Subject: Parking barrier kit for schools

Hello,

We rent building kits to primary schools. We need a small desktop parking barrier robot that pupils aged 8 and up screw together, program and take apart again. It should notice a toy car about 300 mm away in any classroom light, lift its arm and show how many cars have come. Our 38 kHz infrared handset must work it too. We would take 5,000 kits a year for three years and hope to pay 60 dollars each.

It has to go together with what we already own: parts with holes on an 8 mm grid, M4 screws, 200 mm four-core cords with 4P4C plugs (we call them RJ11), and a tool roll with a 2.5 mm hexagon key, a small cross-head screwdriver and a flat spanner for small nuts.

The arm should bar a lane 60 mm wide to cars 40 mm tall, and open a quarter turn within a second. It must go to any angle within its travel and stay there. Pupils write their own programs, so no command may drive the arm into the desk or the robot. They will also hold it back by hand. Its tip may then push with no more than 3 N, nothing may overheat, and it must find its angle again afterwards.

Built up, with the arm anywhere from level to upright, it must stay within 230 mm wide, 140 mm deep and 170 mm high, and weigh no more than 300 g. It should run for 4 hours on a charge and recharge overnight, within 12 hours, from a 5 V, 0.5 A USB port.

Every class strips the kit and builds it again. Expect screws done up to 1 N m, and plugs pushed or pulled with 20 N while the other hand holds the base; neither may damage the structure. Edges and points must pass EN 71-1.

Regards,
Kit rental, schools

# The design

## What pupils will do to it

The arm carries nothing, so pupils set the loads:

- **Screws at 1 N m.** An M4 screw then pulls 1 / (0.2 x 0.004) = 1.25 kN.
- **Plugs at 20 N.** The highest socket is the worst case, because it has the longest lever to the frame's foot.
- **Wrong programs.** The arm must be safe over the drive's whole travel.
- **A held arm.** The drive stalls, so its torque, current and position sensing all matter.

The 300 g limit settles the frame and the battery.

## Frame, drive and battery

| Choice | Option | At the brief's limits | Result |
|---|---|---|---|
| Frame | Solid aluminium bars | A 30 x 10 x 100 column weighs 81 g against about 20 g in sheet; the robot passes 300 g | Out |
| Frame | Extruded channel | Ends are open, so every end-on joint needs an extra piece | Out |
| Frame | 2 mm sheet with closed ends | Light, and the ends take threads | Chosen |
| Drive | Geared stepper | Loses its place when a pupil holds the arm | Out |
| Drive | Gearmotor with end switches | Knows two positions, not any angle | Out |
| Drive | 9 g servo | Has its own potentiometer and driver | Chosen |
| Battery | Four AA cells | About 100 g against 43 g for the lithium pack in its case; about 347 g in all | Out |
| Battery | One 3.7 V, 1,800 mAh lithium pack | 6.7 Wh, charges from USB | Chosen |

Two rails, 80 mm apart, are joined by a link at each end. A 100 mm column stands on the right rail, with the display beam on its left and the servo on its front. The controller lies on a plate across the rails, with the pack underneath.

## How high to hang the arm

The arm is an eleven-hole link. Its tip is 76.1 mm from the axis, which is 77 mm above the desk. Hanging straight down, it clears the desk by 0.9 mm, so the desk is safe even if the horn goes on a tooth out. One column step lower, at 61 mm, the arm would strike within the servo's normal travel, which ends 60 degrees below level.

The price is a high barrier. When level, the arm's underside is 73 mm up and a 40 mm car would roll beneath the bare arm. A program can drop the arm to 45 degrees below level, where its tip is 22 mm above the desk, but then it covers only part of the lane. I put "no command may hit the desk" first. So a 1 mm aluminium panel is bolted behind the arm and reaches down to 35 mm above the desk. At a 40 mm car's roof it spans 47 mm of the 60 mm lane and leaves gaps of 8 and 5 mm beside it. Its corners lie at most 75 mm from the axis, within the arm's own 76.1 mm circle, so it clears the desk at any angle. At the lower end of the servo's travel it passes 15 mm from the sensor, or 3 mm with the horn a tooth out.

The arm swings 11.5 mm in front of the rails' ends, and the panel's nuts 7.3 mm, clear of the trays and display.

## Torque from servo to tip

The arm weighs about 2.4 g, its panel 6.2 g and the panel's screws and nuts 3.9 g. Together they are centred 39 mm out: 0.0125 x 9.81 x 0.039 = 0.005 N m. Bringing them to 600 degrees per second in 0.05 s takes about as much again. The servo gives 0.05 N m lastingly and 0.12 N m stalled, through its own gears and plain bearing. At the tip, stall is 0.12 / 0.076 = 1.6 N.

Stall puts 5.5 N on each hub screw (22 mm apart) and 7.5 N on each arm screw (16 mm apart). The arm's necks are 4.55 mm high and 2 mm thick. The first one beyond the screws sees 0.10 N m / 6.9 mm3 = 15 MPa, which is little for 6061-T6.

## Threads in 2 mm sheet

A tapped end gives 2 / 0.7 = 2.9 turns of M4. It strips at about pi x 4 x 2 x 0.75 x 138 MPa = 2.6 kN, twice the 1.25 kN pull. The rails' annealed ends are weaker, at an estimated 2.2 kN.

The rails are 8 mm wide inside, so the 7.6 mm screw heads turn in there, 5.5 mm off the desk. Where a spanner has no room, oblong nuts bridge the slots in column and beam, and the metal stops them turning.

The column's foot is a bend 22 mm long and 2 mm thick. It yields at 22 x 2² / 6 x 193 = 2.8 N m, or 24 N at the top socket, 119.5 mm above it.

## Pieces and processes

| Piece | Material | Process |
|---|---|---|
| Rail, 2 | 5052-H32, 2 mm | Blanked, drawn twice with an anneal, restruck, pierced; ends tapped |
| Column, display beam | 5052-H32, 2 mm | Blanked, folded on a multi-slide; tabs tapped |
| Eleven-hole link, 3 | 6061-T6, 2 mm | Pierced, blanked, tumbled |
| Arm panel | 5052-H32, 1 mm | Pierced, blanked, tumbled |
| Controller plate, servo bracket, hub | Acrylic, 3, 3 and 2.5 mm | Laser-cut |
| Module tray, 2 | ABS | One mould with one slide |
| Pack case | Polycarbonate, 1.5 mm | Moulded, with a slide for the lead's slot |
| Circuit board, 4 | FR4, 1.6 mm | Etched, placed, soldered |
| Port label, 7 | PET film | Steel-rule die |

The price aim decides the sheet process. With tools spread over 15,000 kits, I estimate about 2.8 dollars for a stamped column against 4.0 for laser and press brake. One link serves as front link, rear link and arm, and one mould makes both trays. The acrylic pieces need no tools.

The folds have a 2 mm inside radius, one thickness, and relief at the corners. Drawing closes the rails' corners, but their 1 mm inside radius is tight and needs a die tryout. The tray has 0.75 degrees of draft on its walls, and a window under its board hook so that the mould needs no second slide.

## Seeing, counting and power

An ultrasonic pair works in any light, so it goes on the front link. Its board is cut away beside a central foot, which clears the link screws' heads. Four digits show the count, and an infrared receiver on the controller looks left.

With sensor 60 mA, display 25, moving servo 100 and an allowance of 50 for the controller, the load is 235 mA x 5 V = 1.2 W. At 85% conversion the pack lasts 6.7 x 0.85 / 1.2 = 4.7 hours.

A stalled servo draws up to 750 mA. Its adapter has a resettable fuse that holds 0.35 A, so a lasting stall opens it. The power switch cuts everything except charging.

## Cords and leads

Three 200 mm cords of the customer's kind join sensor, display and servo adapter to the controller. The longest course, from the column's top, is about 190 mm. The sensor cord's slack lies under the pack. The servo's lead runs through a ferrite to a keyed header, and no cable crosses the moving joint.

## Building and stripping

1. Screw the column to the right rail and the standoffs to both; join the rails with the links, the front one carrying the sensor.
2. Screw down the plate, which carries controller and cased pack, with a washer under each head.
3. Add the display beam, then the servo on its bracket, again with washers.
4. Bolt arm, panel, hub and horn together, centre the servo, push the horn on and fit its screw.
5. Hook the two modules into their trays, screw them down and plug in.

The robot uses 28 M4 screws, and each module comes away with two. Pupils' tools could pierce a bare lithium pack and set it on fire, so it lies in a hard case without screws. The case's flange is bonded to the plate, where the acrylic's masking paper is peeled off first. Thin foam tape holds the pack, which leaves room for the case to end 7 mm above the desk, over 1 mm clear of the sensor cord. The pack's plug is too big for the case's slot, so it is fitted after the lead has gone through, one wire at a time, as the pack is live. A worn pack is changed together with its plate. Whether the case withstands stabbing and prying with the pupils' screwdriver has to be tested.

## Check against the brief

- **Car at 300 mm, any light:** to be tested. The lane lies about 20 degrees off the sensor's axis.
- **Count and handset:** provided; handset range to be tested, best from the left.
- **Price at 5,000 a year:** not costed; parts, labour and tools still have to be added up against the 60 dollars. Stamped sheet, shared link and tray, and untooled acrylic serve it.
- **Grid, M4, cords:** grid and screws met, as the M4 holes that join the pieces lie 8 mm or a multiple of it apart. The longest cord course takes about 190 of 200 mm, so it has to be tried with a real cord.
- **Tools:** to be tested. The spanner has little room at the servo's two M2 nuts and must reach them from beyond the ears.
- **Lane:** met, 68 mm from bracket to tip, and 35 mm under the level arm's panel.
- **Quarter turn in 1 s:** met, 90 / 600 + 0.05 = 0.2 s, with 0.05 s each to speed up and to stop.
- **Any angle, no collision:** met, over the 210 degree travel with the horn fitted and the cords laid as instructed. The arm stays put, 0.05 N m against its weight's 0.005. With the horn two teeth out the panel would strike the sensor, so the horn needs a key that lets it on only one way.
- **3 N at the tip:** met, 1.6 N. Nearer the axis it is more, 6 N at 20 mm.
- **Held arm:** the potentiometer keeps the angle; heating until the fuse opens is to be tested.
- **Size:** met, about 200 of 230 mm wide with the display cord, 121 of 140 deep, 153 of 170 high with the arm upright.
- **300 g:** 290 g estimated, which leaves only 10 g; to be weighed.
- **4 hours:** 4.7 calculated, to be tested. The sensor's lamps at full white, 220 mA, would miss it: 6.7 x 0.85 / (0.455 x 5) = 2.5 hours. So the chip on the sensor's board dims them to 20 mA in all, whatever a program asks: 6.7 x 0.85 / (0.255 x 5) = 4.5 hours.
- **12-hour charge:** met with the robot switched off, about 1,800 mAh / 200 mA = 9 hours.
- **Screws at 1 N m:** metal threads hold. On acrylic a bare head would press 1,250 / 10.8 = 116 MPa, above the roughly 100 it bears. So the six heads there have 9 mm steel washers, 1,250 / 45 = 28 MPa at the plate's corners. The acrylic's other face has no washers: a standoff presses 1,250 / 17.3 = 72 MPa on the plate, and an arm nut 1,250 / 14.4 = 87 MPa on the hub. These faces need a wider bearing and have to be tested for cracks and creep; until then those screws need a light hand, which pupils can't be relied on to have. The trays' ABS bosses, at about 30 MPa, need the same test.
- **20 N on plugs:** to be tested. The column's foot yields at 24 N, a thin margin, and the other joints are not worked out. That must be done before release, first for the rail's hold against twisting.
- **EN 71-1:** to be tested, the panel's 1 mm edges first.
- **Repeated building:** to be tested. The horn's tapping screw in plastic is the likely first to wear, and a side knock of about 4 N on the arm's tip may break the nylon horn. A car that runs into the panel's outer edge, 73 mm from the axis, may give it such a knock, so a stronger horn or a rest behind the arm has to be designed in.

design.py (build123d, millimetres) builds the pieces and their assembly, and ends with product, the parts list, where each made piece names the folder of its shop programs. Part 1 of 2:

FILE: design.py
"""Desktop parking barrier: a screw-together teaching robot with one servo axis."""

import math

from build123d import *


# ---- Kit grid and fasteners
GRID = 8
PITCH = 2 * GRID
M4, M4_CLEAR, M4_PITCH = 4, 4.2, 0.7
HEAD_AF, HEAD_D, HEAD_H, HEAD_SEAT_D = 7, 7.6, 2.5, 5.6
KEY_AF, KEY_DEPTH = 2.5, 1.8
NUT_H = 3.2  # ISO 4032 M4
NARROW_NUT_AF = 6
SLOT_NUT_L, SLOT_NUT_W, SLOT_NUT_H, SLOT_NUT_BEVEL = 11, 6, 3, 0.8
M2_CLEAR = 2.2
WASHER_D, WASHER_BORE, WASHER_T = 9, 4.3, 0.8  # ISO 7089 M4; spreads a head's load on acrylic
TAPPING_PILOT = 1.6
STANDOFF_AF, STANDOFF_H = 6, 10

# ---- Folded beams: a web, two flanges and two tapped end tabs
SHEET = 2  # a tab takes nearly three turns of M4
BEND_R = SHEET
BEND_OUT = BEND_R + SHEET
BEAM_H = 10
BEAM_END = 10  # end face to the first slot or hole
BEAM_ROW = 6  # web to the holes in flanges and tabs
SEAM = 0.3  # between flange and tab
SEAM_INSET = 2 * (SHEET + SEAM)
TIP_R = 1
WINDOW_D = 8
COLUMN_L, BEAM_L, BEAM_W = 100, 68, 30
# Holes in the end tabs as (place across the tab, diameter); those of size M4 are tapped
BEAM_TAB_HOLES = [(-GRID, M4), (0, M4_CLEAR), (GRID, M4)]

# ---- Rail: a drawn trough of the beams' sheet and height, with closed, rounded ends that are tapped M4
RAIL_L, RAIL_W = 100, 12
RAIL_R = 3  # outside, along its edges and round its ends
RAIL_ROW = 5.8  # web to the holes in sides and ends

# ---- Eleven-hole link
LINK_HOLES, LINK_T, LINK_EYE_D, LINK_NECK_R = 11, 2, 8.2, 1.2
LINK_SPAN = (LINK_HOLES - 1) * GRID

# ---- Arm panel, measured from the arm's axis; its corners keep within the circle of the arm's tip
PANEL_T, PANEL_R = 1, 4
PANEL_X0, PANEL_TOP, PANEL_TOP_X, PANEL_DEEP, PANEL_DEEP_X = 16, 4, 72, 42, 62
PANEL_SCREWS = (3 * GRID, 7 * GRID)

# ---- Frame
RAIL_X = LINK_SPAN / 2
RAIL_HOLES_Y = [BEAM_END + i * PITCH for i in range(6)]
LINK_Z = BEAM_H - RAIL_ROW
COLUMN_X = RAIL_X - BEAM_ROW  # outer face of the web
COLUMN_Y = BEAM_END + GRID
COLUMN_FRONT = COLUMN_Y - BEAM_W / 2
COLUMN_TOP = BEAM_H + COLUMN_L
BEAM_Y = COLUMN_Y + GRID - BEAM_ROW  # outer face of the web
BEAM_Z = COLUMN_TOP - BEAM_END - GRID
DISPLAY_X = COLUMN_X - BEAM_L + BEAM_END

# ---- Acrylic plates
ACRYLIC = 3
PLATE_L, PLATE_W, PLATE_R = 88, 56, 4
PLATE_Y = (RAIL_HOLES_Y[2] + RAIL_HOLES_Y[5]) / 2
PLATE_Z = BEAM_H + STANDOFF_H
PLATE_GRID = (5, 3)  # grid steps from the middle to the rim of holes
BRACKET_Z = BEAM_Z - PITCH  # midway between its two screws
BRACKET_LEFT, BRACKET_RIGHT, BRACKET_LOW, BRACKET_HIGH, BRACKET_R = -4.5, 31, -21, 15, 2.5
BRACKET_ROWS = [GRID, 0, -GRID, -PITCH]
BRACKET_SLOT_X, BRACKET_SLOT_L = 9, 8.2
HUB_T = 2.5
HUB_A, HUB_B, HUB_END_R = 13.8, 11.6, 8
HUB_SMALL_D, HUB_SMALL_AT = 1.8, (4.05, 6.85, 9.65)

# ---- Micro servo, 32.3 x 12.3 x 30.6; its origin is on the shaft, at the ears' front face
AXIS_X, AXIS_Z = 62.5, 77
ARM_ANGLE, SERVO_TRAVEL, HALF_OPEN = 17, 210, 45
SERVO_L, SERVO_W, SERVO_EARS, SERVO_HOLES, SERVO_EAR_T = 22.6, 12.3, 32.3, 28, 2
SERVO_BACK, SERVO_DECK, SERVO_DOME, SERVO_TIP = -19.6, 4, 7.6, 11
SERVO_MID = (SERVO_L - SERVO_W) / 2  # shaft to the middle of the case
SERVO_SEAMS = (-4.5, -16)
SERVO_LEAD_Z = -14
SERVO_PLAY = 0.5
SPLINE_D, SPLINE_ROOT_D, SPLINE_TEETH = 4.8, 4.3, 20
HORN_L, HORN_W, HORN_T, HORN_TIP_R = 38, 5.2, 2, 1.8
HORN_BOSS_D, HORN_H, HORN_WEB = 7, 4, 1
HORN_SCREW_R, HORN_HOLES, HORN_HOLE_D = 11, (5.5, 8, 14, 16.5), 1
HORN_TURN = 45  # from the arm; it lies between the arm's two nuts and keeps them from turning
HORN_Y = COLUMN_FRONT - SERVO_TIP - HORN_WEB  # front face

# ---- Circuit boards
PCB_T = 1.6
MODULE_X0, MODULE_X1, MODULE_W, MODULE_R = -11.6, 34.6, 24, 1.5  # from the line of its two screws
MAIN_L, MAIN_W, MAIN_R = 72, 42, 2.5
MAIN_RIVETS = [(-4 * GRID, -PITCH), (-4 * GRID, PITCH), (4 * GRID, -PITCH)]
SPACER_D, SPACER_H = 7, 2
MAIN_Z = PLATE_Z + ACRYLIC + SPACER_H
RIVET_HEAD_D, RIVET_HEAD_H = 7, 1
RIVET_D, RIVET_L, RIVET_BORE, RIVET_PIN_D, RIVET_SLIT = 4, 9.5, 2.4, 2.44, 1
RIVET_SPREAD = 12  # of its legs, in degrees
RIVET_GRIP = 6.3  # its least; board, spacer and plate make 6.3 to 7.3 with the sheets' scatter and the acrylic's paper
SONAR_L, SONAR_R = 100, 4  # its origin is the middle mounting hole
SONAR_TOP, SONAR_LOW, SONAR_FOOT = 28, 4.2, -4
SONAR_FOOT_X, SONAR_FLARE_X, SONAR_FOOT_R = 12, 17, 2.5
CAN_X, CAN_Y, CAN_D, CAN_H, CAN_MOUTH, CAN_DEEP = 20, 16.5, 16, 12, 13.2, 5.5
CAN_WALL, CAN_LIP = 0.5, 0.4
CAN_FOOT, CAN_FOOT_WALL, CAN_BASE = 1.2, 1, 4  # the clear base stands on a rim over the lamps
MESH_PITCH, MESH_BAR, MESH_T = 1.2, 0.3, 0.3

# ---- Module tray; its origin is under the line of the two screws
TRAY_X0, TRAY_X1, TRAY_W, TRAY_H, TRAY_R = -13, 36, 26.8, 13.6, 1.6
TRAY_WALL, DRAFT = 1.2, 0.75
TRAY_SEAT = 11.6  # underside of the board
TRAY_BOSS_D, TRAY_BOSS_NECK, TRAY_BORE, TRAY_RIB = 8.8, 7.6, 4.3, 0.9  # the bosses bear the M4 screws' clamping
TRAY_CORE_NECK, TRAY_CORE_W = 2, 6.4  # at the bore and at the side wall
TRAY_FILLET, TRAY_BOSS_CAP = 0.4, 1.2
TRAY_LEDGE_X, TRAY_LEDGE_W = 30, 2
GRIP_X0, GRIP_L, GRIP_H, GRIP_DEEP = 6, 20, 7.5, 1.2
PEG_HOLE_D, PEG_HOLE_Z = 4, 4.2
HOOK_W, HOOK_REACH, HOOK_H, HOOK_PLAY = 3, 0.7, 0.9, 0.3
HOOK_SLIT, HOOK_SLIT_H = 1, 2.5
HOOK_WINDOW, HOOK_WINDOW_DRAFT = 1.2, 0.15  # lets the mould form the hook's underside
SHUT_OFF = 3.5  # degrees

# ---- Modular 4P4C sockets and plugs, which the kit calls RJ11; the mouth looks along -x
JACK_L, JACK_W, JACK_H = 12.5, 11, 14  # the compact side-entry kind
JACK_PEG_X = 0.6
TOP_JACK_X0, TOP_JACK_X1, TOP_JACK_H, TOP_JACK_FEET = -6.4, 10, 16, 1.2  # from the line of its pegs
TOP_PLUG_X, TOP_PEG_L, TOP_PEG_SLIT = 1.5, 3, 0.8
PLUG_L, PLUG_W, PLUG_H, PLUG_IN, PLUG_PLAY = 12.4, 7.65, 6.6, 10.5, 0.1
PLUG_Z = 6.3
LATCH_W, LATCH_NECK, LATCH_T, LATCH_RISE, LATCH_LIP, LATCH_BARB = 5, 2.6, 0.6, 2.6, 1.2, 0.7
FLAT_T, FLAT_W = 2.4, 4.8  # four-core flat cable
MODULE_JACK_X = -9.8
PORT_PITCH, PORT_Y = 11.6, -14.2
PORTS_X = [(1.5 - i) * PORT_PITCH for i in range(4)]  # A to D
LABEL_L, LABEL_W, LABEL_T, LABEL_R = 12, 10.4, 0.2, 0.5

# ---- Other parts on the boards, as (x, y, turn) on their board
DIGITS_L, DIGITS_W, DIGITS_H, DIGITS_FEET, FILM_T = 30, 14, 7, 0.5, 0.2
DIGIT_PITCH, DIGIT_W, DIGIT_H, DIGIT_BAR, DIGIT_LEAN = 7.4, 4, 8.4, 0.7, 7
DIGITS_AT = (19, 0, 0)
HEADER_AT = (17, 0, 0)
HEADER_W, HEADER_L, HEADER_H, HEADER_PIN_Z, HEADER_PIN_L = 7.8, 3.2, 5.8, 3.5, 7
SERVO_PLUG_L, SERVO_PLUG_H = 13, 4.6
SOUNDER_AT, SOUNDER_D, SOUNDER_H = (29, 12.5, 0), 12, 6.5
LIGHT_AT, LIGHT_D, LIGHT_H = (33, -2.2, 0), 3.2, 17
RECEIVER_AT = (-23, 9, -90)
ISP_AT, ISP_PITCH, ISP_BASE_H, ISP_PIN, ISP_PIN_H = (32.5, -8.3, 0), 2.54, 2.5, 0.64, 8.5  # AVR programming header, two rows of three
ISP_GRIP = 0.04  # of the insulator on its pins
SWITCH_AT, SWITCH_BODY, SWITCH_THROW, KNOB, KNOB_H = (-14.4, 16.3, 0), (12.7, 6.6, 6.4), 2.2, 3.9, 5  # SS-12D10
PACK_SOCKET_AT = (6, 16, 0)
PH_L, PH_W, PH_H, PH_WALL, PH_FLOOR = 5.9, 4.5, 6, 0.5, 1.5  # JST PH, two poles

# Leads as (diameter, hole, places)
# Both kinds of socket have pin 1 on the right, seen into the mouth with the latch on top.
# Compact socket: 2.3 peg holes, rows 2.3 and 4.84 behind them. Top entry: 3.2 peg holes, rows 6.35 and 8.89 from them.
JACK_PINS = (0.5, 0.9, [(JACK_PEG_X + 2.3 + i % 2 * 2.54, (i - 1.5) * 1.27) for i in range(4)])
JACK_PEGS = (2.2, 2.3, [(JACK_PEG_X, s * 3.81) for s in (-1, 1)])
TOP_JACK_PINS = (0.5, 0.9, [(6.35 + i % 2 * 2.54, (1.5 - i) * 1.27) for i in range(4)])
TOP_JACK_PEGS = (3.15, 3.2, [(0, s * 3.81) for s in (-1, 1)])
CAN_PINS = (0.7, 1, [(-5, 0), (5, 0)])
LIGHT_PINS = (0.5, 0.8, [(0, -1), (0, 1)])
DIGITS_PINS = (0.5, 0.8, [((i - 2.5) * 2.54 * s, -5.08 * s) for s in (1, -1) for i in range(6)])
HEADER_PINS = (0.64, 1, [(0, i * 2.54) for i in (-1, 0, 1)])
SOUNDER_PINS = (0.6, 0.9, [(-2.5, 0), (2.5, 0)])
RECEIVER_PINS = (0.5, 0.8, [(i * 2.54, 0) for i in (-1, 0, 1)])  # out, ground, supply from the left, seen into the lens
SWITCH_PINS = (1.3, 1.6, [(i * 4.7, 0) for i in (-1, 0, 1)])
ISP_PINS = (ISP_PIN, 1, [((i % 2 - 0.5) * ISP_PITCH, (1 - i // 2) * ISP_PITCH) for i in range(6)])
PH_PINS = (0.5, 0.8, [(-1, 0), (1, 0)])
LEAD_L = PCB_T + 0.9

# Leaded parts of each board: reference, pins and any pegs, place, and whether it stands on the back
MODULE_JACK_AT = (MODULE_JACK_X, 0, 0)
SONAR_JACK_AT = (0, CAN_Y, -90)
MAIN_PARTS = {
    **{f"J{i + 1}": ([JACK_PINS, JACK_PEGS], (x, PORT_Y, 90), False) for i, x in enumerate(PORTS_X)},
    "J5": ([PH_PINS], PACK_SOCKET_AT, False),
    "J7": ([ISP_PINS], ISP_AT, False),
    "BZ1": ([SOUNDER_PINS], SOUNDER_AT, False),
    "U5": ([RECEIVER_PINS], RECEIVER_AT, False),
    "D5": ([LIGHT_PINS], LIGHT_AT, False),
    "SW1": ([SWITCH_PINS], SWITCH_AT, False),
}
SONAR_PARTS = {
    "J1": ([TOP_JACK_PINS, TOP_JACK_PEGS], SONAR_JACK_AT, True),
    "BZ1": ([CAN_PINS], (-CAN_X, CAN_Y, 0), False),
    "MK1": ([CAN_PINS], (CAN_X, CAN_Y, 0), False),
}
MODULE_JACK = ([JACK_PINS, JACK_PEGS], MODULE_JACK_AT, False)
DISPLAY_PARTS = {"J1": MODULE_JACK, "U2": ([DIGITS_PINS], DIGITS_AT, False)}
ADAPTER_PARTS = {"J1": MODULE_JACK, "J2": ([HEADER_PINS], HEADER_AT, False)}

# ---- Lithium pack 103448 and ferrite sleeve
PACK_L, PACK_W, PACK_H, PACK_R = 48, 34, 10, 3
PACK_X, PACK_Y = 0, 65  # between the plate's holes, so that no tool gets in from above
PAD_L, PAD_W, PAD_T = 40, 20, 1
PACK_Z = PLATE_Z - PAD_T - PACK_H / 2
CASE_WALL, CASE_PLAY, CASE_FLANGE, CASE_R = 1.5, 0.5, 1.5, 2.5
CASE_H = PAD_T + PACK_H + CASE_PLAY + CASE_WALL
CASE_SLOT_W, CASE_SLOT_H = 3.2, 1.8  # filled by the lead; too low for the 2.5 key
FERRITE_D, FERRITE_BORE, FERRITE_L = 9, 5.2, 14
FERRITE_X, FERRITE_TURN = 9.2, 12  # on the adapter

# ---- Courses of the cables between their plugs
WIRE_D = 1.3
CABLE_A = [(1, 27, 16), (1, 35, 8), (1, 48, 4), (3, 60, 3.5), (9, 67, 3.5), (18, 67.5, 3.5), (25, 61, 3.5), (27, 49, 3.5), (25, 35, 4), (22, 21, 10), (20, 18, 23), (18, 29, 32)]  # its slack under the pack
CABLE_B = [(-52, 1.5, 90), (-59, 2, 79), (-57, 2, 61), (-53, 4, 45), (-44, 7, 36), (-30, 11, 33), (-14, 17, 32), (-2, 24, 32), (5, 34, 33)]
CABLE_C = [(8, 14, 128), (-1, 7, 125), (-7, 0, 119), (-11, -6, 110), (-15, -11, 97), (-19, -12, 80), (-22, -9, 65), (-24, -4, 49), (-23, 4, 34), (-19, 14, 26), (-11, 27, 27), (-6, 36, 32)]
LEAD_RISING = [(64, 15, 91), (70, 8, 99), (71, 3, 107), (67, 1.5, 114), (62, 1.5, 122), (55, 4.5, 128)]
LEAD_FALLING = [(49, 32, 128), (55, 37, 121), (59, 36, 110), (57, 31, 100), (59, 23, 94), (67, 18, 97), (75, 11, 105), (79, 8, 114), (79, 13, 124)]
PACK_LEAD_X = 19
PACK_LEAD = [(19, 94, 14), (14, 100, 24), (9, 98, 36), (6, 89, 42)]

UP = (Align.CENTER, Align.CENTER, Align.MIN)
DOWN = (Align.CENTER, Align.CENTER, Align.MAX)


def beam_stations(length):
    """Places along a beam of its slots or cross holes."""
    count = round((length - 2 * BEAM_END) / PITCH) + 1
    return [BEAM_END - length / 2 + i * PITCH for i in range(count)]


def beam_windows(length):
    return [x + GRID for x in beam_stations(length)[:-1]]


def placed(points, at, back):
    """Points of a part, on the board where it stands at (x, y, turn); on the back it is turned over about its x."""
    c, s = math.cos(math.radians(at[2])), math.sin(math.radians(at[2]))
    points = [(x, -y if back else y) for x, y in points]
    return [(at[0] + x * c - y * s, at[1] + x * s + y * c) for x, y in points]


def lead_holes(parts):
    """(diameter, place) of every hole that a board's leaded parts need."""
    return [(hole, p) for sets, at, back in parts.values() for _, hole, points in sets for p in placed(points, at, back)]


def folded_box(length, width):
    """Web on z = 0, flanges standing up and end tabs between them, with a relief at each corner."""
    flat_l, flat_w = length - 2 * BEND_OUT, width - 2 * BEND_OUT
    with BuildPart() as box:
        for plane, across, along in ((Plane.YZ, width, flat_l), (Plane.XZ, length, flat_w)):
            with BuildSketch(plane) as section:
                with Locations((0, 2 * BEND_OUT)):
                    RectangleRounded(across, 4 * BEND_OUT, BEND_OUT)
                    RectangleRounded(across - 2 * SHEET, 4 * BEND_OUT - 2 * SHEET, BEND_R, mode=Mode.SUBTRACT)
                Rectangle(across, BEND_OUT, align=(Align.CENTER, Align.MIN), mode=Mode.INTERSECT)
            extrude(section.sketch, along / 2, both=True)
        for plane, out, span in ((Plane.XZ, width / 2, length), (Plane.YZ, length / 2, width - SEAM_INSET)):
            for side in (1, -1):
                with BuildSketch(plane.offset(side * (out - SHEET / 2))) as wall:
                    with Locations((0, (BEND_OUT + BEAM_H) / 2)):
                        RectangleRounded(span, BEAM_H - BEND_OUT, TIP_R)
                extrude(wall.sketch, SHEET / 2, both=True)
    return box.part


def rail_body(inset=0, height=BEAM_H):
    """The rail as a solid, with its web on z = 0; inset by the sheet, the room inside it."""
    with BuildPart() as body:
        with BuildSketch(Plane.XY.offset(inset)):
            RectangleRounded(RAIL_L - 2 * inset, RAIL_W - 2 * inset, RAIL_R - inset)
        extrude(amount=height - inset)
        fillet(body.edges().group_by(Axis.Z)[0], RAIL_R - inset)
    return body.part


def make_rail():
    with BuildPart() as rail:
        add(rail_body())
        add(rail_body(SHEET), mode=Mode.SUBTRACT)
        with Locations(*[(x, 0) for x in beam_stations(RAIL_L)]):
            Cylinder(M4_CLEAR / 2, SHEET, align=UP, mode=Mode.SUBTRACT)
        with Locations(*[(x, 0, RAIL_ROW) for x in beam_stations(RAIL_L)]):
            Cylinder(M4_CLEAR / 2, RAIL_W, rotation=(90, 0, 0), mode=Mode.SUBTRACT)
        with Locations((0, 0, RAIL_ROW)):
            Cylinder(M4 / 2, RAIL_L, rotation=(0, 90, 0), mode=Mode.SUBTRACT)
    return rail.part


def slotted_beam(length):
    with BuildPart() as beam:
        add(folded_box(length, BEAM_W))
        with Locations(*[(x, 0) for x in beam_windows(length)]):
            Cylinder(WINDOW_D / 2, SHEET, align=UP, mode=Mode.SUBTRACT)
        # Slots run from the web round the bend into the flange.
        for side in (1, -1):
            with Locations(*[(x, side * GRID) for x in beam_stations(length)]):
                Cylinder(M4_CLEAR / 2, SHEET, align=UP, mode=Mode.SUBTRACT)
            with Locations(*[(x, side * (GRID + BEAM_W / 2) / 2) for x in beam_stations(length)]):
                Box(M4_CLEAR, BEAM_W / 2 - GRID, BEAM_ROW, align=UP, mode=Mode.SUBTRACT)
        with Locations(*[(x, 0, BEAM_ROW) for x in beam_stations(length)]):
            Cylinder(M4_CLEAR / 2, BEAM_W, rotation=(90, 0, 0), mode=Mode.SUBTRACT)
        for y, diameter in BEAM_TAB_HOLES:
            with Locations((0, y, BEAM_ROW)):
                Cylinder(diameter / 2, length, rotation=(0, 90, 0), mode=Mode.SUBTRACT)
    return beam.part


def make_column():
    return slotted_beam(COLUMN_L)


def make_display_beam():
    return slotted_beam(BEAM_L)


def make_link():
    with BuildPart() as link:
        with BuildSketch() as blank:
            with GridLocations(GRID, 0, LINK_HOLES, 1):
                Circle(LINK_EYE_D / 2)
            fillet([v for v in blank.vertices() if abs(v.Y) > 0.1], LINK_NECK_R)
            with GridLocations(GRID, 0, LINK_HOLES, 1):
                Circle(M4_CLEAR / 2, mode=Mode.SUBTRACT)
        extrude(amount=LINK_T)
    return link.part


def make_arm_panel():
    """It bars the lane below the arm. Its origin is on the arm's axis."""
    with BuildPart() as panel:
        with BuildSketch() as blank:
            Polygon((PANEL_X0, -PANEL_DEEP), (PANEL_DEEP_X, -PANEL_DEEP), (PANEL_TOP_X, PANEL_TOP), (PANEL_X0, PANEL_TOP), align=None)
            fillet(blank.vertices(), PANEL_R)
            with Locations(*[(x, 0) for x in PANEL_SCREWS]):
                Circle(M4_CLEAR / 2, mode=Mode.SUBTRACT)
        extrude(amount=PANEL_T)
    return panel.part


def make_controller_plate():
    nx, ny = PLATE_GRID
    rim = [(i * GRID, j * GRID) for i in range(-nx, nx + 1) for j in range(-ny, ny + 1) if abs(i) == nx or abs(j) == ny]
    with BuildPart() as plate:
        with BuildSketch():
            RectangleRounded(PLATE_L, PLATE_W, PLATE_R)
            with Locations(*rim, *MAIN_RIVETS):
                Circle(M4_CLEAR / 2, mode=Mode.SUBTRACT)
        extrude(amount=ACRYLIC)
    return plate.part


def make_servo_bracket():
    """Its origin lies midway between the two screws in the column."""
    window = (AXIS_X - RAIL_X, AXIS_Z - SERVO_MID - BRACKET_Z)
    with BuildPart() as bracket:
        with BuildSketch():
            with Locations((BRACKET_LEFT, BRACKET_LOW)):
                RectangleRounded(BRACKET_RIGHT - BRACKET_LEFT, BRACKET_HIGH - BRACKET_LOW, BRACKET_R, align=Align.MIN)
            with Locations(*[(0, y) for y in BRACKET_ROWS]):
                Circle(M4_CLEAR / 2, mode=Mode.SUBTRACT)
            with Locations(*[(BRACKET_SLOT_X, y) for y in BRACKET_ROWS]):
                SlotOverall(BRACKET_SLOT_L, M4_CLEAR, mode=Mode.SUBTRACT)
            with Locations(window):
                RectangleRounded(SERVO_W + SERVO_PLAY, SERVO_L + SERVO_PLAY, 0.5, mode=Mode.SUBTRACT)
                with GridLocations(0, SERVO_HOLES, 1, 2):
                    Circle(M2_CLEAR / 2, mode=Mode.SUBTRACT)
        extrude(amount=ACRYLIC)
    return bracket.part


def make_hub():
    """A four-centre oval, long in the horn's direction."""
    reach = HUB_A - HUB_END_R
    side_r = (reach**2 + HUB_B**2 - HUB_END_R**2) / (2 * (HUB_B - HUB_END_R))
    turn = math.atan2(side_r - HUB_B, reach)
    x, y = reach + HUB_END_R * math.cos(turn), HUB_END_R * math.sin(turn)
    with BuildPart() as hub:
        with BuildSketch():
            with BuildLine():
                for s in (1, -1):
                    ThreePointArc((s * x, -s * y), (s * HUB_A, 0), (s * x, s * y))
                    ThreePointArc((s * x, s * y), (0, s * HUB_B), (-s * x, s * y))
            make_face()
            Circle(M4_CLEAR / 2, mode=Mode.SUBTRACT)
            with PolarLocations(GRID, 4, HORN_TURN):
                Circle(M4_CLEAR / 2, mode=Mode.SUBTRACT)
            with PolarLocations(HORN_SCREW_R, 2):
                Circle(M2_CLEAR / 2, mode=Mode.SUBTRACT)
            with Locations(*[(0, s * r) for s in (1, -1) for r in HUB_SMALL_AT]):
                Circle(HUB_SMALL_D / 2, mode=Mode.SUBTRACT)
        extrude(amount=HUB_T)
    return hub.part


def tray_outside():
    """The tray as a solid, with the finger recess in each long side."""
    with BuildPart() as body:
        with BuildSketch(Plane.XY.offset(TRAY_H)) as rim:
            with Locations(((TRAY_X0 + TRAY_X1) / 2, 0)):
                RectangleRounded(TRAY_X1 - TRAY_X0, TRAY_W, TRAY_R)
        extrude(rim.sketch, -TRAY_H, taper=DRAFT)
        with BuildSketch() as grips:
            with Locations(*[(GRIP_X0 + GRIP_L / 2, s * TRAY_W / 2) for s in (1, -1)]):
                Rectangle(GRIP_L, 2 * GRIP_DEEP + 0.6)
        extrude(grips.sketch, GRIP_H, taper=DRAFT, mode=Mode.SUBTRACT)
        backs = [f for f in body.faces() if 0 < TRAY_W / 2 - GRIP_DEEP - abs(f.center().Y) < 0.5]
        fillet([e for f in backs for e in f.edges() if e.center().Z > 1], TRAY_FILLET)
    return body.part


def tray_room():
    """The hollow of the tray, round its bosses and ledges."""
    depth, inner = TRAY_H - TRAY_WALL, TRAY_W / 2 - TRAY_WALL
    floor = Plane.XY.offset(TRAY_WALL)
    with BuildPart() as room:
        with BuildSketch(Plane.XY.offset(TRAY_H)) as rim:
            with Locations(((TRAY_X0 + TRAY_X1) / 2, 0)):
                RectangleRounded(TRAY_X1 - TRAY_X0 - 2 * TRAY_WALL, 2 * inner, TRAY_R - 0.6)
        extrude(rim.sketch, -depth, taper=DRAFT)
        for side in (1, -1):
            with BuildSketch(floor) as behind_grip:
                with Locations((GRIP_X0 + GRIP_L / 2, side * inner)):
                    RectangleRounded(GRIP_L + 2 * TRAY_WALL, 2 * GRIP_DEEP + 0.6, 1)
            extrude(behind_grip.sketch, GRIP_H, taper=DRAFT, mode=Mode.SUBTRACT)
            with BuildSketch(floor) as boss:
                with Locations((0, side * GRID)):
                    Circle(TRAY_BOSS_D / 2)
                with Locations((0, side * inner)):
                    Rectangle(TRAY_BOSS_NECK, 2 * (inner - GRID))
                fillet([v for v in boss.vertices() if GRID + 1 < abs(v.Y) < inner], 2)
            extrude(boss.sketch, TRAY_SEAT - TRAY_WALL, taper=DRAFT, mode=Mode.SUBTRACT)
            with BuildSketch(floor) as ledge:
                with Locations((TRAY_LEDGE_X, side * inner)):
                    Rectangle(TRAY_RIB + 0.3, 2 * TRAY_LEDGE_W)
            extrude(ledge.sketch, TRAY_SEAT - TRAY_WALL, taper=DRAFT, mode=Mode.SUBTRACT)
        # Everything that stands on the floor or on a long wall is rounded at its root.
        walls = [f for f in room.faces() if abs(f.center().Y) > inner - 0.2 and abs(f.normal_at().Y) > 0.99]
        roots = [e for f in walls for e in f.edges() if e.center().Z < TRAY_H - 1 and TRAY_X0 + 4 < e.center().X < TRAY_X1 - 4]
        fillet([*room.faces().sort_by(Axis.Z)[0].edges(), *[e for e in roots if e.center().Z > TRAY_WALL + 0.1]], TRAY_FILLET)
    return room.part


def tray_hook():
    """The lip that holds down the far end of the board."""
    x, z = TRAY_X1 - TRAY_WALL, TRAY_SEAT + PCB_T + HOOK_PLAY
    with BuildPart() as hook:
        with BuildSketch(Plane.XZ):
            Polygon((x - HOOK_REACH, z), (x + 0.6, z), (x + 0.6, TRAY_H), (TRAY_X1, TRAY_H), (TRAY_X1 - 0.3, z + HOOK_H), (x - 0.2, z + HOOK_H), (x - HOOK_REACH, z + 0.5), align=None)
        extrude(amount=HOOK_W / 2, both=True)
    return hook.part


def tray_rim_cuts():
    """The notch for the socket, and the slits beside the hook."""
    with BuildPart() as cuts:
        with Locations((TRAY_X0 + TRAY_WALL, 0, TRAY_SEAT + PCB_T - 0.2)):
            Box(2 * TRAY_WALL + 1, JACK_W + 0.6, 2, align=UP)
        with Locations(*[(TRAY_X1 - TRAY_WALL, s * (HOOK_W + HOOK_SLIT) / 2, TRAY_H - HOOK_SLIT_H) for s in (1, -1)]):
            Box(2 * TRAY_WALL + 1, HOOK_SLIT, HOOK_SLIT_H + 1, align=UP)
    return cuts.part


def tray_floor_cuts():
    """The two screw bores, a core that flares from each to the side wall against sink, and the window under the hook."""
    with BuildPart() as cuts:
        with BuildSketch() as bores:
            with GridLocations(0, PITCH, 1, 2):
                Circle(TRAY_BORE / 2 + 0.1)
        extrude(bores.sketch, TRAY_SEAT, taper=0.5)
        far = TRAY_W / 2 - TRAY_WALL
        near = GRID + TRAY_BORE / 2
        with BuildSketch() as coring:
            half = [(TRAY_CORE_NECK / 2, GRID), (TRAY_CORE_NECK / 2, near), (TRAY_CORE_W / 2, far)]
            Polygon(*half, *[(-x, y) for x, y in reversed(half)], align=None)
            fillet(coring.vertices(), 0.6)
            mirror(about=Plane.XZ)
        core = extrude(coring.sketch, TRAY_SEAT - TRAY_BOSS_CAP, taper=0.5, mode=Mode.PRIVATE)
        for half in core.solids():
            add(half.fillet(TRAY_FILLET, half.edges().group_by(Axis.Z)[-1]))
        inner = TRAY_X1 - TRAY_WALL
        top = TRAY_SEAT + PCB_T + HOOK_PLAY
        # The window widens toward the floor on the three sides where the mould's halves shut on each other.
        flare, sections = top * math.tan(math.radians(SHUT_OFF)), []
        for z, wider, behind in ((0, flare, HOOK_WINDOW_DRAFT), (top, 0, 0)):
            with BuildSketch(Plane.XY.offset(z), mode=Mode.PRIVATE) as section:
                with Locations((inner + behind, 0)):
                    Rectangle(HOOK_WINDOW + wider + behind, HOOK_W + 2 * wider, align=(Align.MAX, Align.CENTER))
            sections.append(section.sketch)
        loft(sections)
    return cuts.part


def tray_peg_holes():
    with BuildPart() as holes:
        with Locations(*[(TRAY_X1, s * GRID, PEG_HOLE_Z) for s in (1, -1)]):
            Cylinder(PEG_HOLE_D / 2, 4 * TRAY_WALL, rotation=(0, 90, 0))
    return holes.part


def make_tray():
    with BuildPart() as tray:
        add(tray_outside())
        add(tray_room(), mode=Mode.SUBTRACT)
        add(tray_rim_cuts(), mode=Mode.SUBTRACT)
        add(tray_hook())
        add(tray_floor_cuts(), mode=Mode.SUBTRACT)
        add(tray_peg_holes(), mode=Mode.SUBTRACT)
    return tray.part


def make_pack_case():
    """A tub that hangs under the controller plate, which closes it. Its origin is the middle of the rim."""
    length, width = PACK_L + 2 * CASE_PLAY, PACK_W + 2 * CASE_PLAY
    with BuildPart() as case:
        with BuildSketch() as rim:
            RectangleRounded(length + 2 * CASE_WALL, width + 2 * CASE_WALL, CASE_R)
        extrude(rim.sketch, -CASE_H, taper=DRAFT)
        with BuildSketch() as flange:
            RectangleRounded(length + 2 * (CASE_WALL + CASE_FLANGE), width + 2 * (CASE_WALL + CASE_FLANGE), CASE_R + CASE_FLANGE)
        extrude(flange.sketch, -CASE_WALL)
        with BuildSketch() as room:
            RectangleRounded(length, width, CASE_R - CASE_WALL)
        extrude(room.sketch, CASE_WALL - CASE_H, taper=DRAFT, mode=Mode.SUBTRACT)
        with Locations((PACK_LEAD_X - PACK_X, (width + CASE_WALL) / 2, PACK_Z - PLATE_Z)):
            Box(CASE_SLOT_W, 3 * CASE_WALL, CASE_SLOT_H, mode=Mode.SUBTRACT)
    return case.part


def make_port_label():
    with BuildPart() as label:
        with BuildSketch():
            RectangleRounded(LABEL_L, LABEL_W, LABEL_R)
        extrude(amount=LABEL_T)
    return label.part


def main_outline():
    with BuildSketch() as outline:
        RectangleRounded(MAIN_L, MAIN_W, MAIN_R)
    return outline.sketch


def module_outline():
    with BuildSketch() as outline:
        with Locations(((MODULE_X0 + MODULE_X1) / 2, 0)):
            RectangleRounded(MODULE_X1 - MODULE_X0, MODULE_W, MODULE_R)
    return outline.sketch


def sonar_outline():
    right = [(SONAR_FOOT_X, SONAR_FOOT), (SONAR_FLARE_X, SONAR_LOW), (SONAR_L / 2, SONAR_LOW), (SONAR_L / 2, SONAR_TOP)]
    with BuildSketch() as outline:
        Polygon(*right, *[(-x, y) for x, y in reversed(right)], align=None)
        fillet([v for v in outline.vertices() if abs(v.X) > SONAR_L / 2 - 1], SONAR_R)
        fillet([v for v in outline.vertices() if abs(v.X) < SONAR_FLARE_X + 1], SONAR_FOOT_R)
    return outline.sketch


MODULE_HOLES = [(0, -GRID), (0, GRID)]
SONAR_HOLES = [(i * GRID, 0) for i in (-1, 0, 1)]


def bare_board(outline, mounting, parts):
    with BuildPart() as board:
        with BuildSketch():
            add(outline)
            for d, place in [(M4_CLEAR, p) for p in mounting] + lead_holes(parts):
                with Locations(place):
                    Circle(d / 2, mode=Mode.SUBTRACT)
        extrude(amount=PCB_T)
    return board.part


def make_controller_board():
    return bare_board(main_outline(), MAIN_RIVETS, MAIN_PARTS)


def make_sonar_board():
    return bare_board(sonar_outline(), SONAR_HOLES, SONAR_PARTS)


def make_display_board():
    return bare_board(module_outline(), MODULE_HOLES, DISPLAY_PARTS)


def make_adapter_board():
    return bare_board(module_outline(), MODULE_HOLES, ADAPTER_PARTS)


# ---- Bought parts


def make_screw(length):
    """The kit's M4 screw: a hexagon head with a 2.5 socket."""
    r, seat = HEAD_D / 2, HEAD_SEAT_D / 2
    with BuildPart() as screw:
        with BuildSketch(Plane.XZ):
            Polygon((0, -length), (1.55, -length), (M4 / 2, 0.5 - length), (M4 / 2, 0), (seat, 0), (r, 0.6), (r, HEAD_H - 1), (2.7, HEAD_H), (0, HEAD_H), align=None)
        revolve(axis=Axis.Z)
        with BuildSketch():
            RegularPolygon(HEAD_AF / 2, 6, major_radius=False)
        extrude(amount=length + HEAD_H, both=True, mode=Mode.INTERSECT)
        with BuildSketch(Plane.XY.offset(HEAD_H)):
            RegularPolygon(KEY_AF / 2, 6, major_radius=False)
        extrude(amount=-KEY_DEPTH, mode=Mode.SUBTRACT)
    return screw.part


def make_nut(thread, af, height, ring=0):
    """ISO 4032; ring: the height of a lock nut's collar."""
    corner = af / math.sqrt(3)
    bevel = (corner - af / 2) * 0.8
    with BuildPart() as nut:
        with BuildSketch(Plane.XZ):
            Polygon((thread / 2, 0), (af / 2, 0), (corner + 0.01, bevel), (corner + 0.01, height - bevel), (af / 2, height), (thread / 2, height), align=None)
        revolve(axis=Axis.Z)
        with BuildSketch():
            RegularPolygon(af / 2 + 0.001, 6, major_radius=False)
        extrude(amount=height, mode=Mode.INTERSECT)
        if ring:
            with Locations((0, 0, height)):
                Cone(af / 2 - 0.1, af / 2 - 0.4, ring, align=UP)
            Hole(thread / 2)
    return nut.part


def make_slot_nut():
    """An oblong nut: it bridges a beam's slot, and its ends meet the wall beside it on both sides of that slot."""
    with BuildPart() as nut:
        Box(SLOT_NUT_W, SLOT_NUT_L, SLOT_NUT_H, align=UP)
        chamfer(nut.edges().filter_by(Axis.Y).group_by(Axis.Z)[0], SLOT_NUT_BEVEL)  # clear of the bend
        Hole(M4 / 2)
    return nut.part


def make_pan_screw(length, head_d, point):
    """A 2 mm cross-recessed pan head screw; point: the length of its taper."""
    with BuildPart() as screw:
        with BuildSketch(Plane.XZ):
            tip = 0.2 if point > 1 else 0.75
            Polygon((0, -length), (tip, -length), (1, point - length), (1, 0), (head_d / 2, 0), (head_d / 2, 0.8), (1.3, 1.6), (0, 1.6), align=None)
        revolve(axis=Axis.Z)
        with Locations((0, 0, 1.6)):
            for turn in (0, 90):
                Box(2.1, 0.5, 1, rotation=(0, 0, turn), align=DOWN, mode=Mode.SUBTRACT)
    return screw.part


def make_washer():
    with BuildPart() as washer:
        Cylinder(WASHER_D / 2, WASHER_T, align=UP)
        Hole(WASHER_BORE / 2)
    return washer.part


def make_standoff():
    with BuildPart() as standoff:
        with BuildSketch():
            RegularPolygon(STANDOFF_AF / 2, 6, major_radius=False)
            Circle(M4 / 2, mode=Mode.SUBTRACT)
        extrude(amount=STANDOFF_H)
    return standoff.part


def make_board_spacer():
    with BuildPart() as spacer:
        Cylinder(SPACER_D / 2, SPACER_H, align=UP)
        Hole(M4_CLEAR / 2)
    return spacer.part


def make_board_rivet():
    """A push rivet with its pin home, which spreads the four legs; their slope presses on the rim of the hole, wherever that lies."""
    r, slope = RIVET_D / 2, math.tan(math.radians(RIVET_SPREAD))
    knee = RIVET_GRIP - (M4_CLEAR / 2 - r) / slope
    with BuildPart() as rivet:
        with BuildSketch(Plane.XZ):
            Polygon((0, 0), (0, -RIVET_L), (r + slope * (RIVET_L - knee), -RIVET_L), (r, -knee), (r, 0), align=None)
        revolve(axis=Axis.Z)
        with Locations((0, 0, -PCB_T)):
            for turn in (0, 90):
                Box(RIVET_HEAD_D, RIVET_SLIT, RIVET_L, rotation=(0, 0, turn), align=DOWN, mode=Mode.SUBTRACT)
        Cylinder(RIVET_HEAD_D / 2, RIVET_HEAD_H, align=UP)
        Hole(RIVET_BORE / 2)
    return rivet.part


def make_rivet_pin():
    """It shares the rivet's origin."""
    with BuildPart() as pin:
        with Locations((0, 0, RIVET_HEAD_H)):
            Cylinder(RIVET_HEAD_D / 2, RIVET_HEAD_H, align=UP)
            Cylinder(RIVET_PIN_D / 2, RIVET_HEAD_H + RIVET_L, align=DOWN)
        fillet(pin.edges().sort_by(Axis.Z)[-1], 0.8)
        chamfer(pin.edges().sort_by(Axis.Z)[0], 0.6)
    return pin.part


def spline_section(play=0.0):
    step = 180 / SPLINE_TEETH
    radii = (SPLINE_D / 2 + play, SPLINE_ROOT_D / 2 + play)
    with BuildSketch() as section:
        Polygon(*[(radii[i % 2] * math.cos(math.radians(i * step)), radii[i % 2] * math.sin(math.radians(i * step))) for i in range(2 * SPLINE_TEETH)], align=None)
    return section.sketch


def make_servo_case():
    with BuildPart() as case:
        with BuildSketch(Plane.XY.offset(SERVO_BACK)):
            with Locations((SERVO_MID, 0)):
                RectangleRounded(SERVO_L, SERVO_W, 0.8)
        extrude(amount=SERVO_DECK - SERVO_BACK)
        chamfer(case.edges().group_by(Axis.Z)[0], 0.6)
        for z in SERVO_SEAMS:
            with BuildSketch(Plane.XY.offset(z)):
                with Locations((SERVO_MID, 0)):
                    Rectangle(SERVO_L + 1, SERVO_W + 1)
                    RectangleRounded(SERVO_L - 0.4, SERVO_W - 0.4, 0.6, mode=Mode.SUBTRACT)
            extrude(amount=0.25, mode=Mode.SUBTRACT)
        with BuildSketch():
            with Locations((SERVO_MID, 0)):
                RectangleRounded(SERVO_EARS, SERVO_W, 0.8)
                with GridLocations(SERVO_HOLES, 0, 2, 1):
                    Circle(M2_CLEAR / 2, mode=Mode.SUBTRACT)
                with GridLocations(SERVO_EARS, 0, 2, 1):
                    Rectangle(SERVO_EARS - SERVO_HOLES, 1.1, mode=Mode.SUBTRACT)
        extrude(amount=-SERVO_EAR_T)
        with BuildSketch(Plane.XY.offset(SERVO_DECK)):
            Circle(SERVO_W / 2 - 0.3)
            with Locations((4, 0)):
                SlotOverall(9, 5.4)
        extrude(amount=SERVO_DOME - SERVO_DECK)
        with Locations((0, 0, SERVO_DOME)):
            Hole(SPLINE_D / 2 + 0.05, 5)
        with Locations((SERVO_MID, 0, SERVO_BACK)):
            with GridLocations(SERVO_L - 4.2, SERVO_W - 4.2, 2, 2):
                Cylinder(1.2, 0.8, align=UP, mode=Mode.SUBTRACT)  # case screws
        with Locations((-SERVO_W / 2, 0, SERVO_LEAD_Z)):
            Box(2, 3 * WIRE_D + 0.5, WIRE_D + 0.4, mode=Mode.SUBTRACT)
    return case.part


def make_servo_output():
    with BuildPart() as output:
        with Locations((0, 0, SERVO_DOME - 5)):
            Cylinder(SPLINE_D / 2, 5.2, align=UP)
        with BuildSketch(Plane.XY.offset(SERVO_TIP)):
            add(spline_section())
        extrude(amount=SERVO_DOME - SERVO_TIP)
        with Locations((0, 0, SERVO_TIP)):
            Hole(TAPPING_PILOT / 2, 6)
    return output.part


def make_horn():
    """It comes with the servo, with linkage holes and a screw hole in each arm. Its origin is the middle of the front face."""
    with BuildPart() as horn:
        with BuildSketch():
            RectangleRounded(HORN_L, HORN_W, HORN_TIP_R)
            with Locations(*[(s * r, 0) for s in (1, -1) for r in HORN_HOLES]):
                Circle(HORN_HOLE_D / 2, mode=Mode.SUBTRACT)
            with PolarLocations(HORN_SCREW_R, 2):
                Circle(M2_CLEAR / 2, mode=Mode.SUBTRACT)
        extrude(amount=-HORN_T)
        Cylinder(HORN_BOSS_D / 2, HORN_H, align=DOWN)
        with BuildSketch(Plane.XY.offset(-HORN_WEB)):
            add(spline_section(0.01))
        extrude(amount=-HORN_H, mode=Mode.SUBTRACT)
        Hole(M2_CLEAR / 2)
    return horn.part


def leads(*sets):
    """Pins that go down from z = 0 through the board."""
    with BuildPart() as pins:
        for d, _, points in sets:
            with Locations(*points):
                Cylinder(d / 2, LEAD_L, align=DOWN)
    return pins.part


def plug_room():
    """What an RJ11 socket leaves free, from its mouth at x = 0; the latch is on top."""
    top = PLUG_H / 2
    with BuildPart() as room:
        Box(PLUG_IN, PLUG_W + 2 * PLUG_PLAY, PLUG_H + 2 * PLUG_PLAY, align=(Align.MIN, Align.CENTER, Align.CENTER))
        corner = (Align.MIN, Align.CENTER, Align.MIN)
        with Locations((0, 0, top)):
            Box(PLUG_IN, LATCH_NECK + 0.3, LATCH_RISE + 1, align=corner)
            Box(PLUG_IN, LATCH_W + 0.3, LATCH_RISE - LATCH_BARB, align=corner)
        with Locations((LATCH_LIP, 0, top)):
            Box(PLUG_IN - LATCH_LIP, LATCH_W + 0.3, LATCH_RISE + 1, align=corner)
    return room.part


JACK_MOUTH = Pos(-JACK_L / 2, 0, PLUG_Z)
TOP_JACK_MOUTH = Location(Plane((TOP_PLUG_X, 0, TOP_JACK_H), x_dir=(0, 0, -1), z_dir=(-1, 0, 0)))


def make_jack():
    with BuildPart() as jack:
        Box(JACK_L, JACK_W, JACK_H, align=UP)
        add(JACK_MOUTH * plug_room(), mode=Mode.SUBTRACT)
        with Locations(*[(JACK_L / 2, y, JACK_H - 2) for y in (-1.5, 1.5)]):
            Box(1, 1.4, 1.4, mode=Mode.SUBTRACT)  # core windows
        add(leads(JACK_PINS, JACK_PEGS))
    return jack.part


def make_top_jack():
    """Two split pegs snap into the board and take the plug's forces; their barbs are left off"""
    length = TOP_JACK_X1 - TOP_JACK_X0
    with BuildPart() as jack:
        with Locations(((TOP_JACK_X0 + TOP_JACK_X1) / 2, 0)):
            Box(length, JACK_W, TOP_JACK_H, align=UP)
            Box(length - 1.4, JACK_W, TOP_JACK_FEET, align=UP, mode=Mode.SUBTRACT)
        add(TOP_JACK_MOUTH * plug_room(), mode=Mode.SUBTRACT)
        with Locations(*[(*p, TOP_JACK_FEET) for p in TOP_JACK_PEGS[2]]):
            Cylinder(TOP_JACK_PEGS[0] / 2, TOP_PEG_L + TOP_JACK_FEET, align=DOWN)
        chamfer(jack.edges().group_by(Axis.Z)[0], 0.5)
        Box(TOP_PEG_SLIT, JACK_W, TOP_PEG_L, align=DOWN, mode=Mode.SUBTRACT)
        with Locations(*[(*p, TOP_JACK_FEET) for p in TOP_JACK_PINS[2]]):
            Cylinder(TOP_JACK_PINS[0] / 2, LEAD_L + TOP_JACK_FEET, align=DOWN)
    return jack.part


def make_plug():
    """Its origin is the middle of the socket's mouth."""
    top, root, tail = PLUG_H / 2, PLUG_IN - 0.5, -4
    slope = (LATCH_RISE - LATCH_T) / (root - LATCH_LIP)
    with BuildPart() as plug:
        with Locations((PLUG_IN - PLUG_L / 2, 0, 0)):
            Box(PLUG_L, PLUG_W, PLUG_H)
        with Locations((PLUG_IN - PLUG_L, 0, 0)):
            Box(12, FLAT_W + 0.3, FLAT_T + 0.3, mode=Mode.SUBTRACT)
        for end, width in ((LATCH_LIP + 0.05, LATCH_W), (tail, LATCH_NECK)):
            z = top + slope * (root - end)
            with BuildSketch(Plane.XZ):
                Polygon((root, top), (root, top + LATCH_T), (end, z + LATCH_T), (end, z), (root - 1.5, top + 1.5 * slope), (root - 1.5, top), align=None)
            extrude(amount=width / 2, both=True)
    return plug.part


def make_transducer_can():
    with BuildPart() as can:
        with Locations((0, 0, CAN_FOOT)):
            Cylinder(CAN_D / 2, CAN_H - CAN_FOOT, align=UP)
        chamfer(can.edges().sort_by(Axis.Z)[-1], 0.3)
        Cylinder(CAN_D / 2 - CAN_WALL, CAN_H - CAN_LIP, align=UP, mode=Mode.SUBTRACT)
        Cylinder(CAN_MOUTH / 2, CAN_H, align=UP, mode=Mode.SUBTRACT)
    return can.part


def make_transducer():
    """The clear base, with its resonator and two leads. The lamps shine through it, round the resonator and out of the mouth."""
    with BuildPart() as base:
        Cylinder(CAN_D / 2, CAN_FOOT, align=UP)
        Cylinder(CAN_D / 2 - CAN_WALL, CAN_BASE, align=UP)
        Cylinder(CAN_D / 2 - CAN_FOOT_WALL, CAN_FOOT, align=UP, mode=Mode.SUBTRACT)
        with Locations((0, 0, CAN_BASE)):
            Cone(2, 3.6, 1.2, align=UP)
        with Locations(*[(*p, CAN_FOOT) for p in CAN_PINS[2]]):
            Cylinder(CAN_PINS[0] / 2, LEAD_L + CAN_FOOT, align=DOWN)
    return base.part


def make_transducer_screen():
    """The black liner of the mouth, with the mesh across it."""
    bars = round(CAN_MOUTH / MESH_PITCH) - 1
    with BuildPart() as screen:
        with BuildSketch(Plane.XY.offset(CAN_BASE)):
            Circle(CAN_D / 2 - CAN_WALL)
            Circle(CAN_MOUTH / 2, mode=Mode.SUBTRACT)
        extrude(amount=CAN_H - CAN_LIP - CAN_BASE)
        with BuildSketch(Plane.XY.offset(CAN_H - CAN_DEEP)):
            with GridLocations(MESH_PITCH, 0, bars, 1):
                Rectangle(MESH_BAR, CAN_D)
            with GridLocations(0, MESH_PITCH, 1, bars):
                Rectangle(CAN_D, MESH_BAR)
            Circle(CAN_MOUTH / 2 + MESH_BAR, mode=Mode.INTERSECT)
        extrude(amount=MESH_T)
    return screen.part


def make_light_sensor():
    """A domed photodiode."""
    with BuildPart() as sensor:
        Cylinder(LIGHT_D / 2, LIGHT_H, align=UP)
        fillet(sensor.edges().sort_by(Axis.Z)[-1], LIGHT_D / 2 - 0.3)
        add(leads(LIGHT_PINS))
    return sensor.part


def digit_segments():
    """Four figures of seven bars and a point."""
    lean, half = math.tan(math.radians(DIGIT_LEAN)), DIGIT_H / 2
    with BuildSketch() as segments:
        for i in range(4):
            x = (i - 1.5) * DIGIT_PITCH - 0.3
            with Locations(*[(x + y * lean, y) for y in (-half, 0, half)]):
                SlotOverall(DIGIT_W - 0.6, DIGIT_BAR)
            with Locations(*[(x + s * DIGIT_W / 2 + y * lean, y) for s in (1, -1) for y in (half / 2, -half / 2)]):
                SlotOverall(half - 0.6, DIGIT_BAR, rotation=90 - DIGIT_LEAN)
            with Locations((x + DIGIT_W / 2 + 0.8, -half)):
                Circle(0.5)
    return segments.sketch


def make_digits():
    with BuildPart() as digits:
        Box(DIGITS_L, DIGITS_W, DIGITS_H - FILM_T, align=UP)
        Box(DIGITS_L - 4, DIGITS_W, DIGITS_FEET, align=UP, mode=Mode.SUBTRACT)
        Box(DIGITS_L, DIGITS_W - 3, DIGITS_FEET, align=UP, mode=Mode.SUBTRACT)
        with BuildSketch(Plane.XY.offset(DIGITS_H - FILM_T)):
            add(digit_segments())
        extrude(amount=FILM_T)
        with Locations(*[(*p, DIGITS_FEET) for p in DIGITS_PINS[2]]):
            Cylinder(DIGITS_PINS[0] / 2, LEAD_L + DIGITS_FEET, align=DOWN)
    return digits.part


def make_digits_film():
    with BuildPart() as film:
        with BuildSketch(Plane.XY.offset(DIGITS_H - FILM_T)):
            Rectangle(DIGITS_L, DIGITS_W)
            add(digit_segments(), mode=Mode.SUBTRACT)
        extrude(amount=FILM_T)
    return film.part


def make_servo_header():
    """Keyed right-angle header, 2.54 pitch; the tongue lies on the board."""
    with BuildPart() as header:
        Box(HEADER_L, HEADER_W, HEADER_H, align=UP)
        with Locations((HEADER_L / 2, 0)):
            Box(HEADER_PIN_L + 1, 5, HEADER_PIN_Z - SERVO_PLUG_H / 2, align=(Align.MIN, Align.CENTER, Align.MIN))
        with BuildSketch(Plane.YZ.offset(HEADER_L / 2)):
            with Locations(*[(y, HEADER_PIN_Z) for _, y in HEADER_PINS[2]]):
                Circle(HEADER_PINS[0] / 2)
        extrude(amount=HEADER_PIN_L)
        add(leads(HEADER_PINS))
    return header.part


def make_servo_plug():
    """It shares the header's origin."""
    with BuildPart() as plug:
        with Locations((HEADER_L / 2, 0, HEADER_PIN_Z)):
            Box(SERVO_PLUG_L, HEADER_W, SERVO_PLUG_H, align=(Align.MIN, Align.CENTER, Align.CENTER))
        with Locations(*[(HEADER_L / 2, s * 3.2, HEADER_PIN_Z - SERVO_PLUG_H / 2) for s in (1, -1)]):
            Box(HEADER_PIN_L, 1, 0.6, align=(Align.MIN, Align.CENTER, Align.MAX))  # keys
        for x, d, depth in ((HEADER_L / 2, HEADER_PINS[0] - 0.02, HEADER_PIN_L + 0.5), (HEADER_L / 2 + SERVO_PLUG_L, WIRE_D + 0.5, -3)):
            with BuildSketch(Plane.YZ.offset(x)):
                with Locations(*[(y, HEADER_PIN_Z) for _, y in HEADER_PINS[2]]):
                    Circle(d / 2)
            extrude(amount=depth, mode=Mode.SUBTRACT)
    return plug.part


def make_pack_socket():
    with BuildPart() as socket:
        Box(PH_L, PH_W, PH_H, align=UP)
        with Locations((0, 0, PH_FLOOR)):
            Box(PH_L - 2 * PH_WALL, PH_W - 2 * PH_WALL, PH_H, align=UP, mode=Mode.SUBTRACT)
            with Locations((0, PH_W / 2)):
                Box(1.6, 2, PH_H, align=UP, mode=Mode.SUBTRACT)  # keyway
            with Locations(*PH_PINS[2]):
                Cylinder(PH_PINS[0] / 2, 3.4, align=UP)
        add(leads(PH_PINS))
    return socket.part

def make_pack_plug():
    """It shares the socket's origin."""
    with BuildPart() as plug:
        with Locations((0, 0, PH_FLOOR)):
            Box(PH_L - 2 * PH_WALL - 0.1, PH_W - 2 * PH_WALL - 0.1, PH_H - PH_FLOOR, align=UP)
            with Locations((0, PH_W / 2 - PH_WALL)):
                Box(1.4, 2 * PH_WALL, PH_H - PH_FLOOR, align=UP)  # key
            with Locations(*PH_PINS[2]):
                Cylinder(PH_PINS[0] / 2 - 0.01, 3.8, align=UP, mode=Mode.SUBTRACT)
        with Locations((0, 0, PH_H)):
            Box(PH_L, PH_W, 2, align=UP)
            with Locations(*[(*p, 0.5) for p in PH_PINS[2]]):
                Cylinder(WIRE_D / 2 + 0.1, 2, align=UP, mode=Mode.SUBTRACT)
    return plug.part


def make_programming_header():
    """The insulator, with breaking notches between its pairs of pins."""
    with BuildPart() as header:
        with BuildSketch() as cells:
            Rectangle(2 * ISP_PITCH, 3 * ISP_PITCH)
            with GridLocations(2 * ISP_PITCH, ISP_PITCH, 2, 4):
                RegularPolygon(0.4, 4, mode=Mode.SUBTRACT)
            with Locations(*ISP_PINS[2]):
                Rectangle(ISP_PIN - ISP_GRIP, ISP_PIN - ISP_GRIP, mode=Mode.SUBTRACT)
        extrude(cells.sketch, ISP_BASE_H)
    return header.part


def make_header_pin():
    with BuildPart() as pin:
        with Locations((0, 0, -LEAD_L)):
            Box(ISP_PIN, ISP_PIN, LEAD_L + ISP_PIN_H, align=UP)
        chamfer(pin.edges().filter_by(Axis.Z, reverse=True), 0.15)
    return pin.part


def make_sounder():
    with BuildPart() as sounder:
        Cylinder(SOUNDER_D / 2, SOUNDER_H, align=UP)
        fillet(sounder.edges().sort_by(Axis.Z)[-1], 0.5)
        with Locations((0, 0, SOUNDER_H)):
            Hole(1, 1.5)
        add(leads(SOUNDER_PINS))
    return sounder.part


def make_receiver():
    """Its lens looks along -y."""
    with BuildPart() as receiver:
        Box(6.6, 3, 9, align=UP)
        with Locations((0, 0, 5.5)):
            Cylinder(2.2, 3.4, rotation=(90, 0, 0), align=UP)  # lens
        fillet(receiver.edges().sort_by(Axis.Y)[0], 1.7)
        add(leads(RECEIVER_PINS))
    return receiver.part


def make_switch():
    with BuildPart() as switch:
        Box(*SWITCH_BODY, align=UP)
        with Locations((0, 0, SWITCH_BODY[2])):
            Box(KNOB + SWITCH_THROW, KNOB + 0.1, KNOB, align=DOWN, mode=Mode.SUBTRACT)
        add(leads(SWITCH_PINS))
    return switch.part


def make_switch_knob():
    """It shares the switch's origin, and stands at "on"."""
    with BuildPart() as knob:
        with Locations((SWITCH_THROW / 2, 0, SWITCH_BODY[2] - KNOB)):
            Box(KNOB, KNOB, KNOB + KNOB_H, align=UP)
    return knob.part


def make_pack():
    with BuildPart() as pack:
        with BuildSketch(Plane.YZ):
            RectangleRounded(PACK_W, PACK_H, PACK_R)
        extrude(amount=PACK_L / 2, both=True)
        fillet(pack.faces().filter_by(Axis.X).edges(), 1.2)
    return pack.part


def make_pad():
    with BuildPart() as pad:
        Box(PAD_L, PAD_W, PAD_T, align=DOWN)
    return pad.part


def make_ferrite():
    with BuildPart() as ferrite:
        Cylinder(FERRITE_D / 2, FERRITE_L)
        fillet(ferrite.edges().filter_by(GeomType.CIRCLE), 1.2)
        Hole(FERRITE_BORE / 2)
    return ferrite.part


def at(origin, z, x):
    """A place by its origin and the directions of its z and x."""
    return Location(Plane(origin, x_dir=x, z_dir=z))


def on(board, spot):
    """The place of a part that stands on a board's top."""
    return board * Pos(spot[0], spot[1], PCB_T) * Rot(0, 0, spot[2])


def ribbon(points, across_start, across_end, d, finishes, end_pitch=None, turn_over=True):
    """Strands that lie side by side along a course, twisting evenly from one end to the other."""
    points = [Vector(p) for p in points]
    steps = [(b - a).normalized() for a, b in zip(points, points[1:])]
    ways = [steps[0], steps[0], *[(a + b).normalized() for a, b in zip(steps[1:-2], steps[2:-1])], steps[-1], steps[-1]]
    across, last = [Vector(across_start)], len(points) - 1
    for way in ways[1:]:
        across.append((across[-1] - way * across[-1].dot(way)).normalized())
    twist = math.atan2(ways[-1].dot(across[-1].cross(Vector(across_end))), across[-1].dot(Vector(across_end)))
    if turn_over:
        twist = (twist + math.pi / 2) % math.pi - math.pi / 2
    strands = []
    for k, finish in enumerate(finishes):
        through = []
        for i, (p, way, side) in enumerate(zip(points, ways, across)):
            turn = twist * min(max((i - 1) / (last - 2), 0), 1)
            pitch = end_pitch if end_pitch and i >= last - 1 else d
            shift = (side * math.cos(turn) + way.cross(side) * math.sin(turn)) * pitch * (k - (len(finishes) - 1) / 2)
            through.append(["frame", [round(v, 2) for v in p + shift], [round(v, 3) for v in way]])
        strands.append({"d": d, "finish": finish, "through": through})
    return strands


RIGHT, LEFT, BACK, FRONT, ABOVE, BELOW = (1, 0, 0), (-1, 0, 0), (0, 1, 0), (0, -1, 0), (0, 0, 1), (0, 0, -1)

if __name__ == "__main__":
    rail, link, tray, label = make_rail(), make_link(), make_tray(), make_port_label()
    m4x6, m4x8, m4x10, m4x20 = make_screw(6), make_screw(8), make_screw(10), make_screw(20)
    m4_nut, m2_nut = make_nut(M4, HEAD_AF, NUT_H), make_nut(2, 4, 1.6)
    slot_nut, narrow_nut, lock_nut = make_slot_nut(), make_nut(M4, NARROW_NUT_AF, NUT_H), make_nut(2, 4, 1.6, ring=0.6)
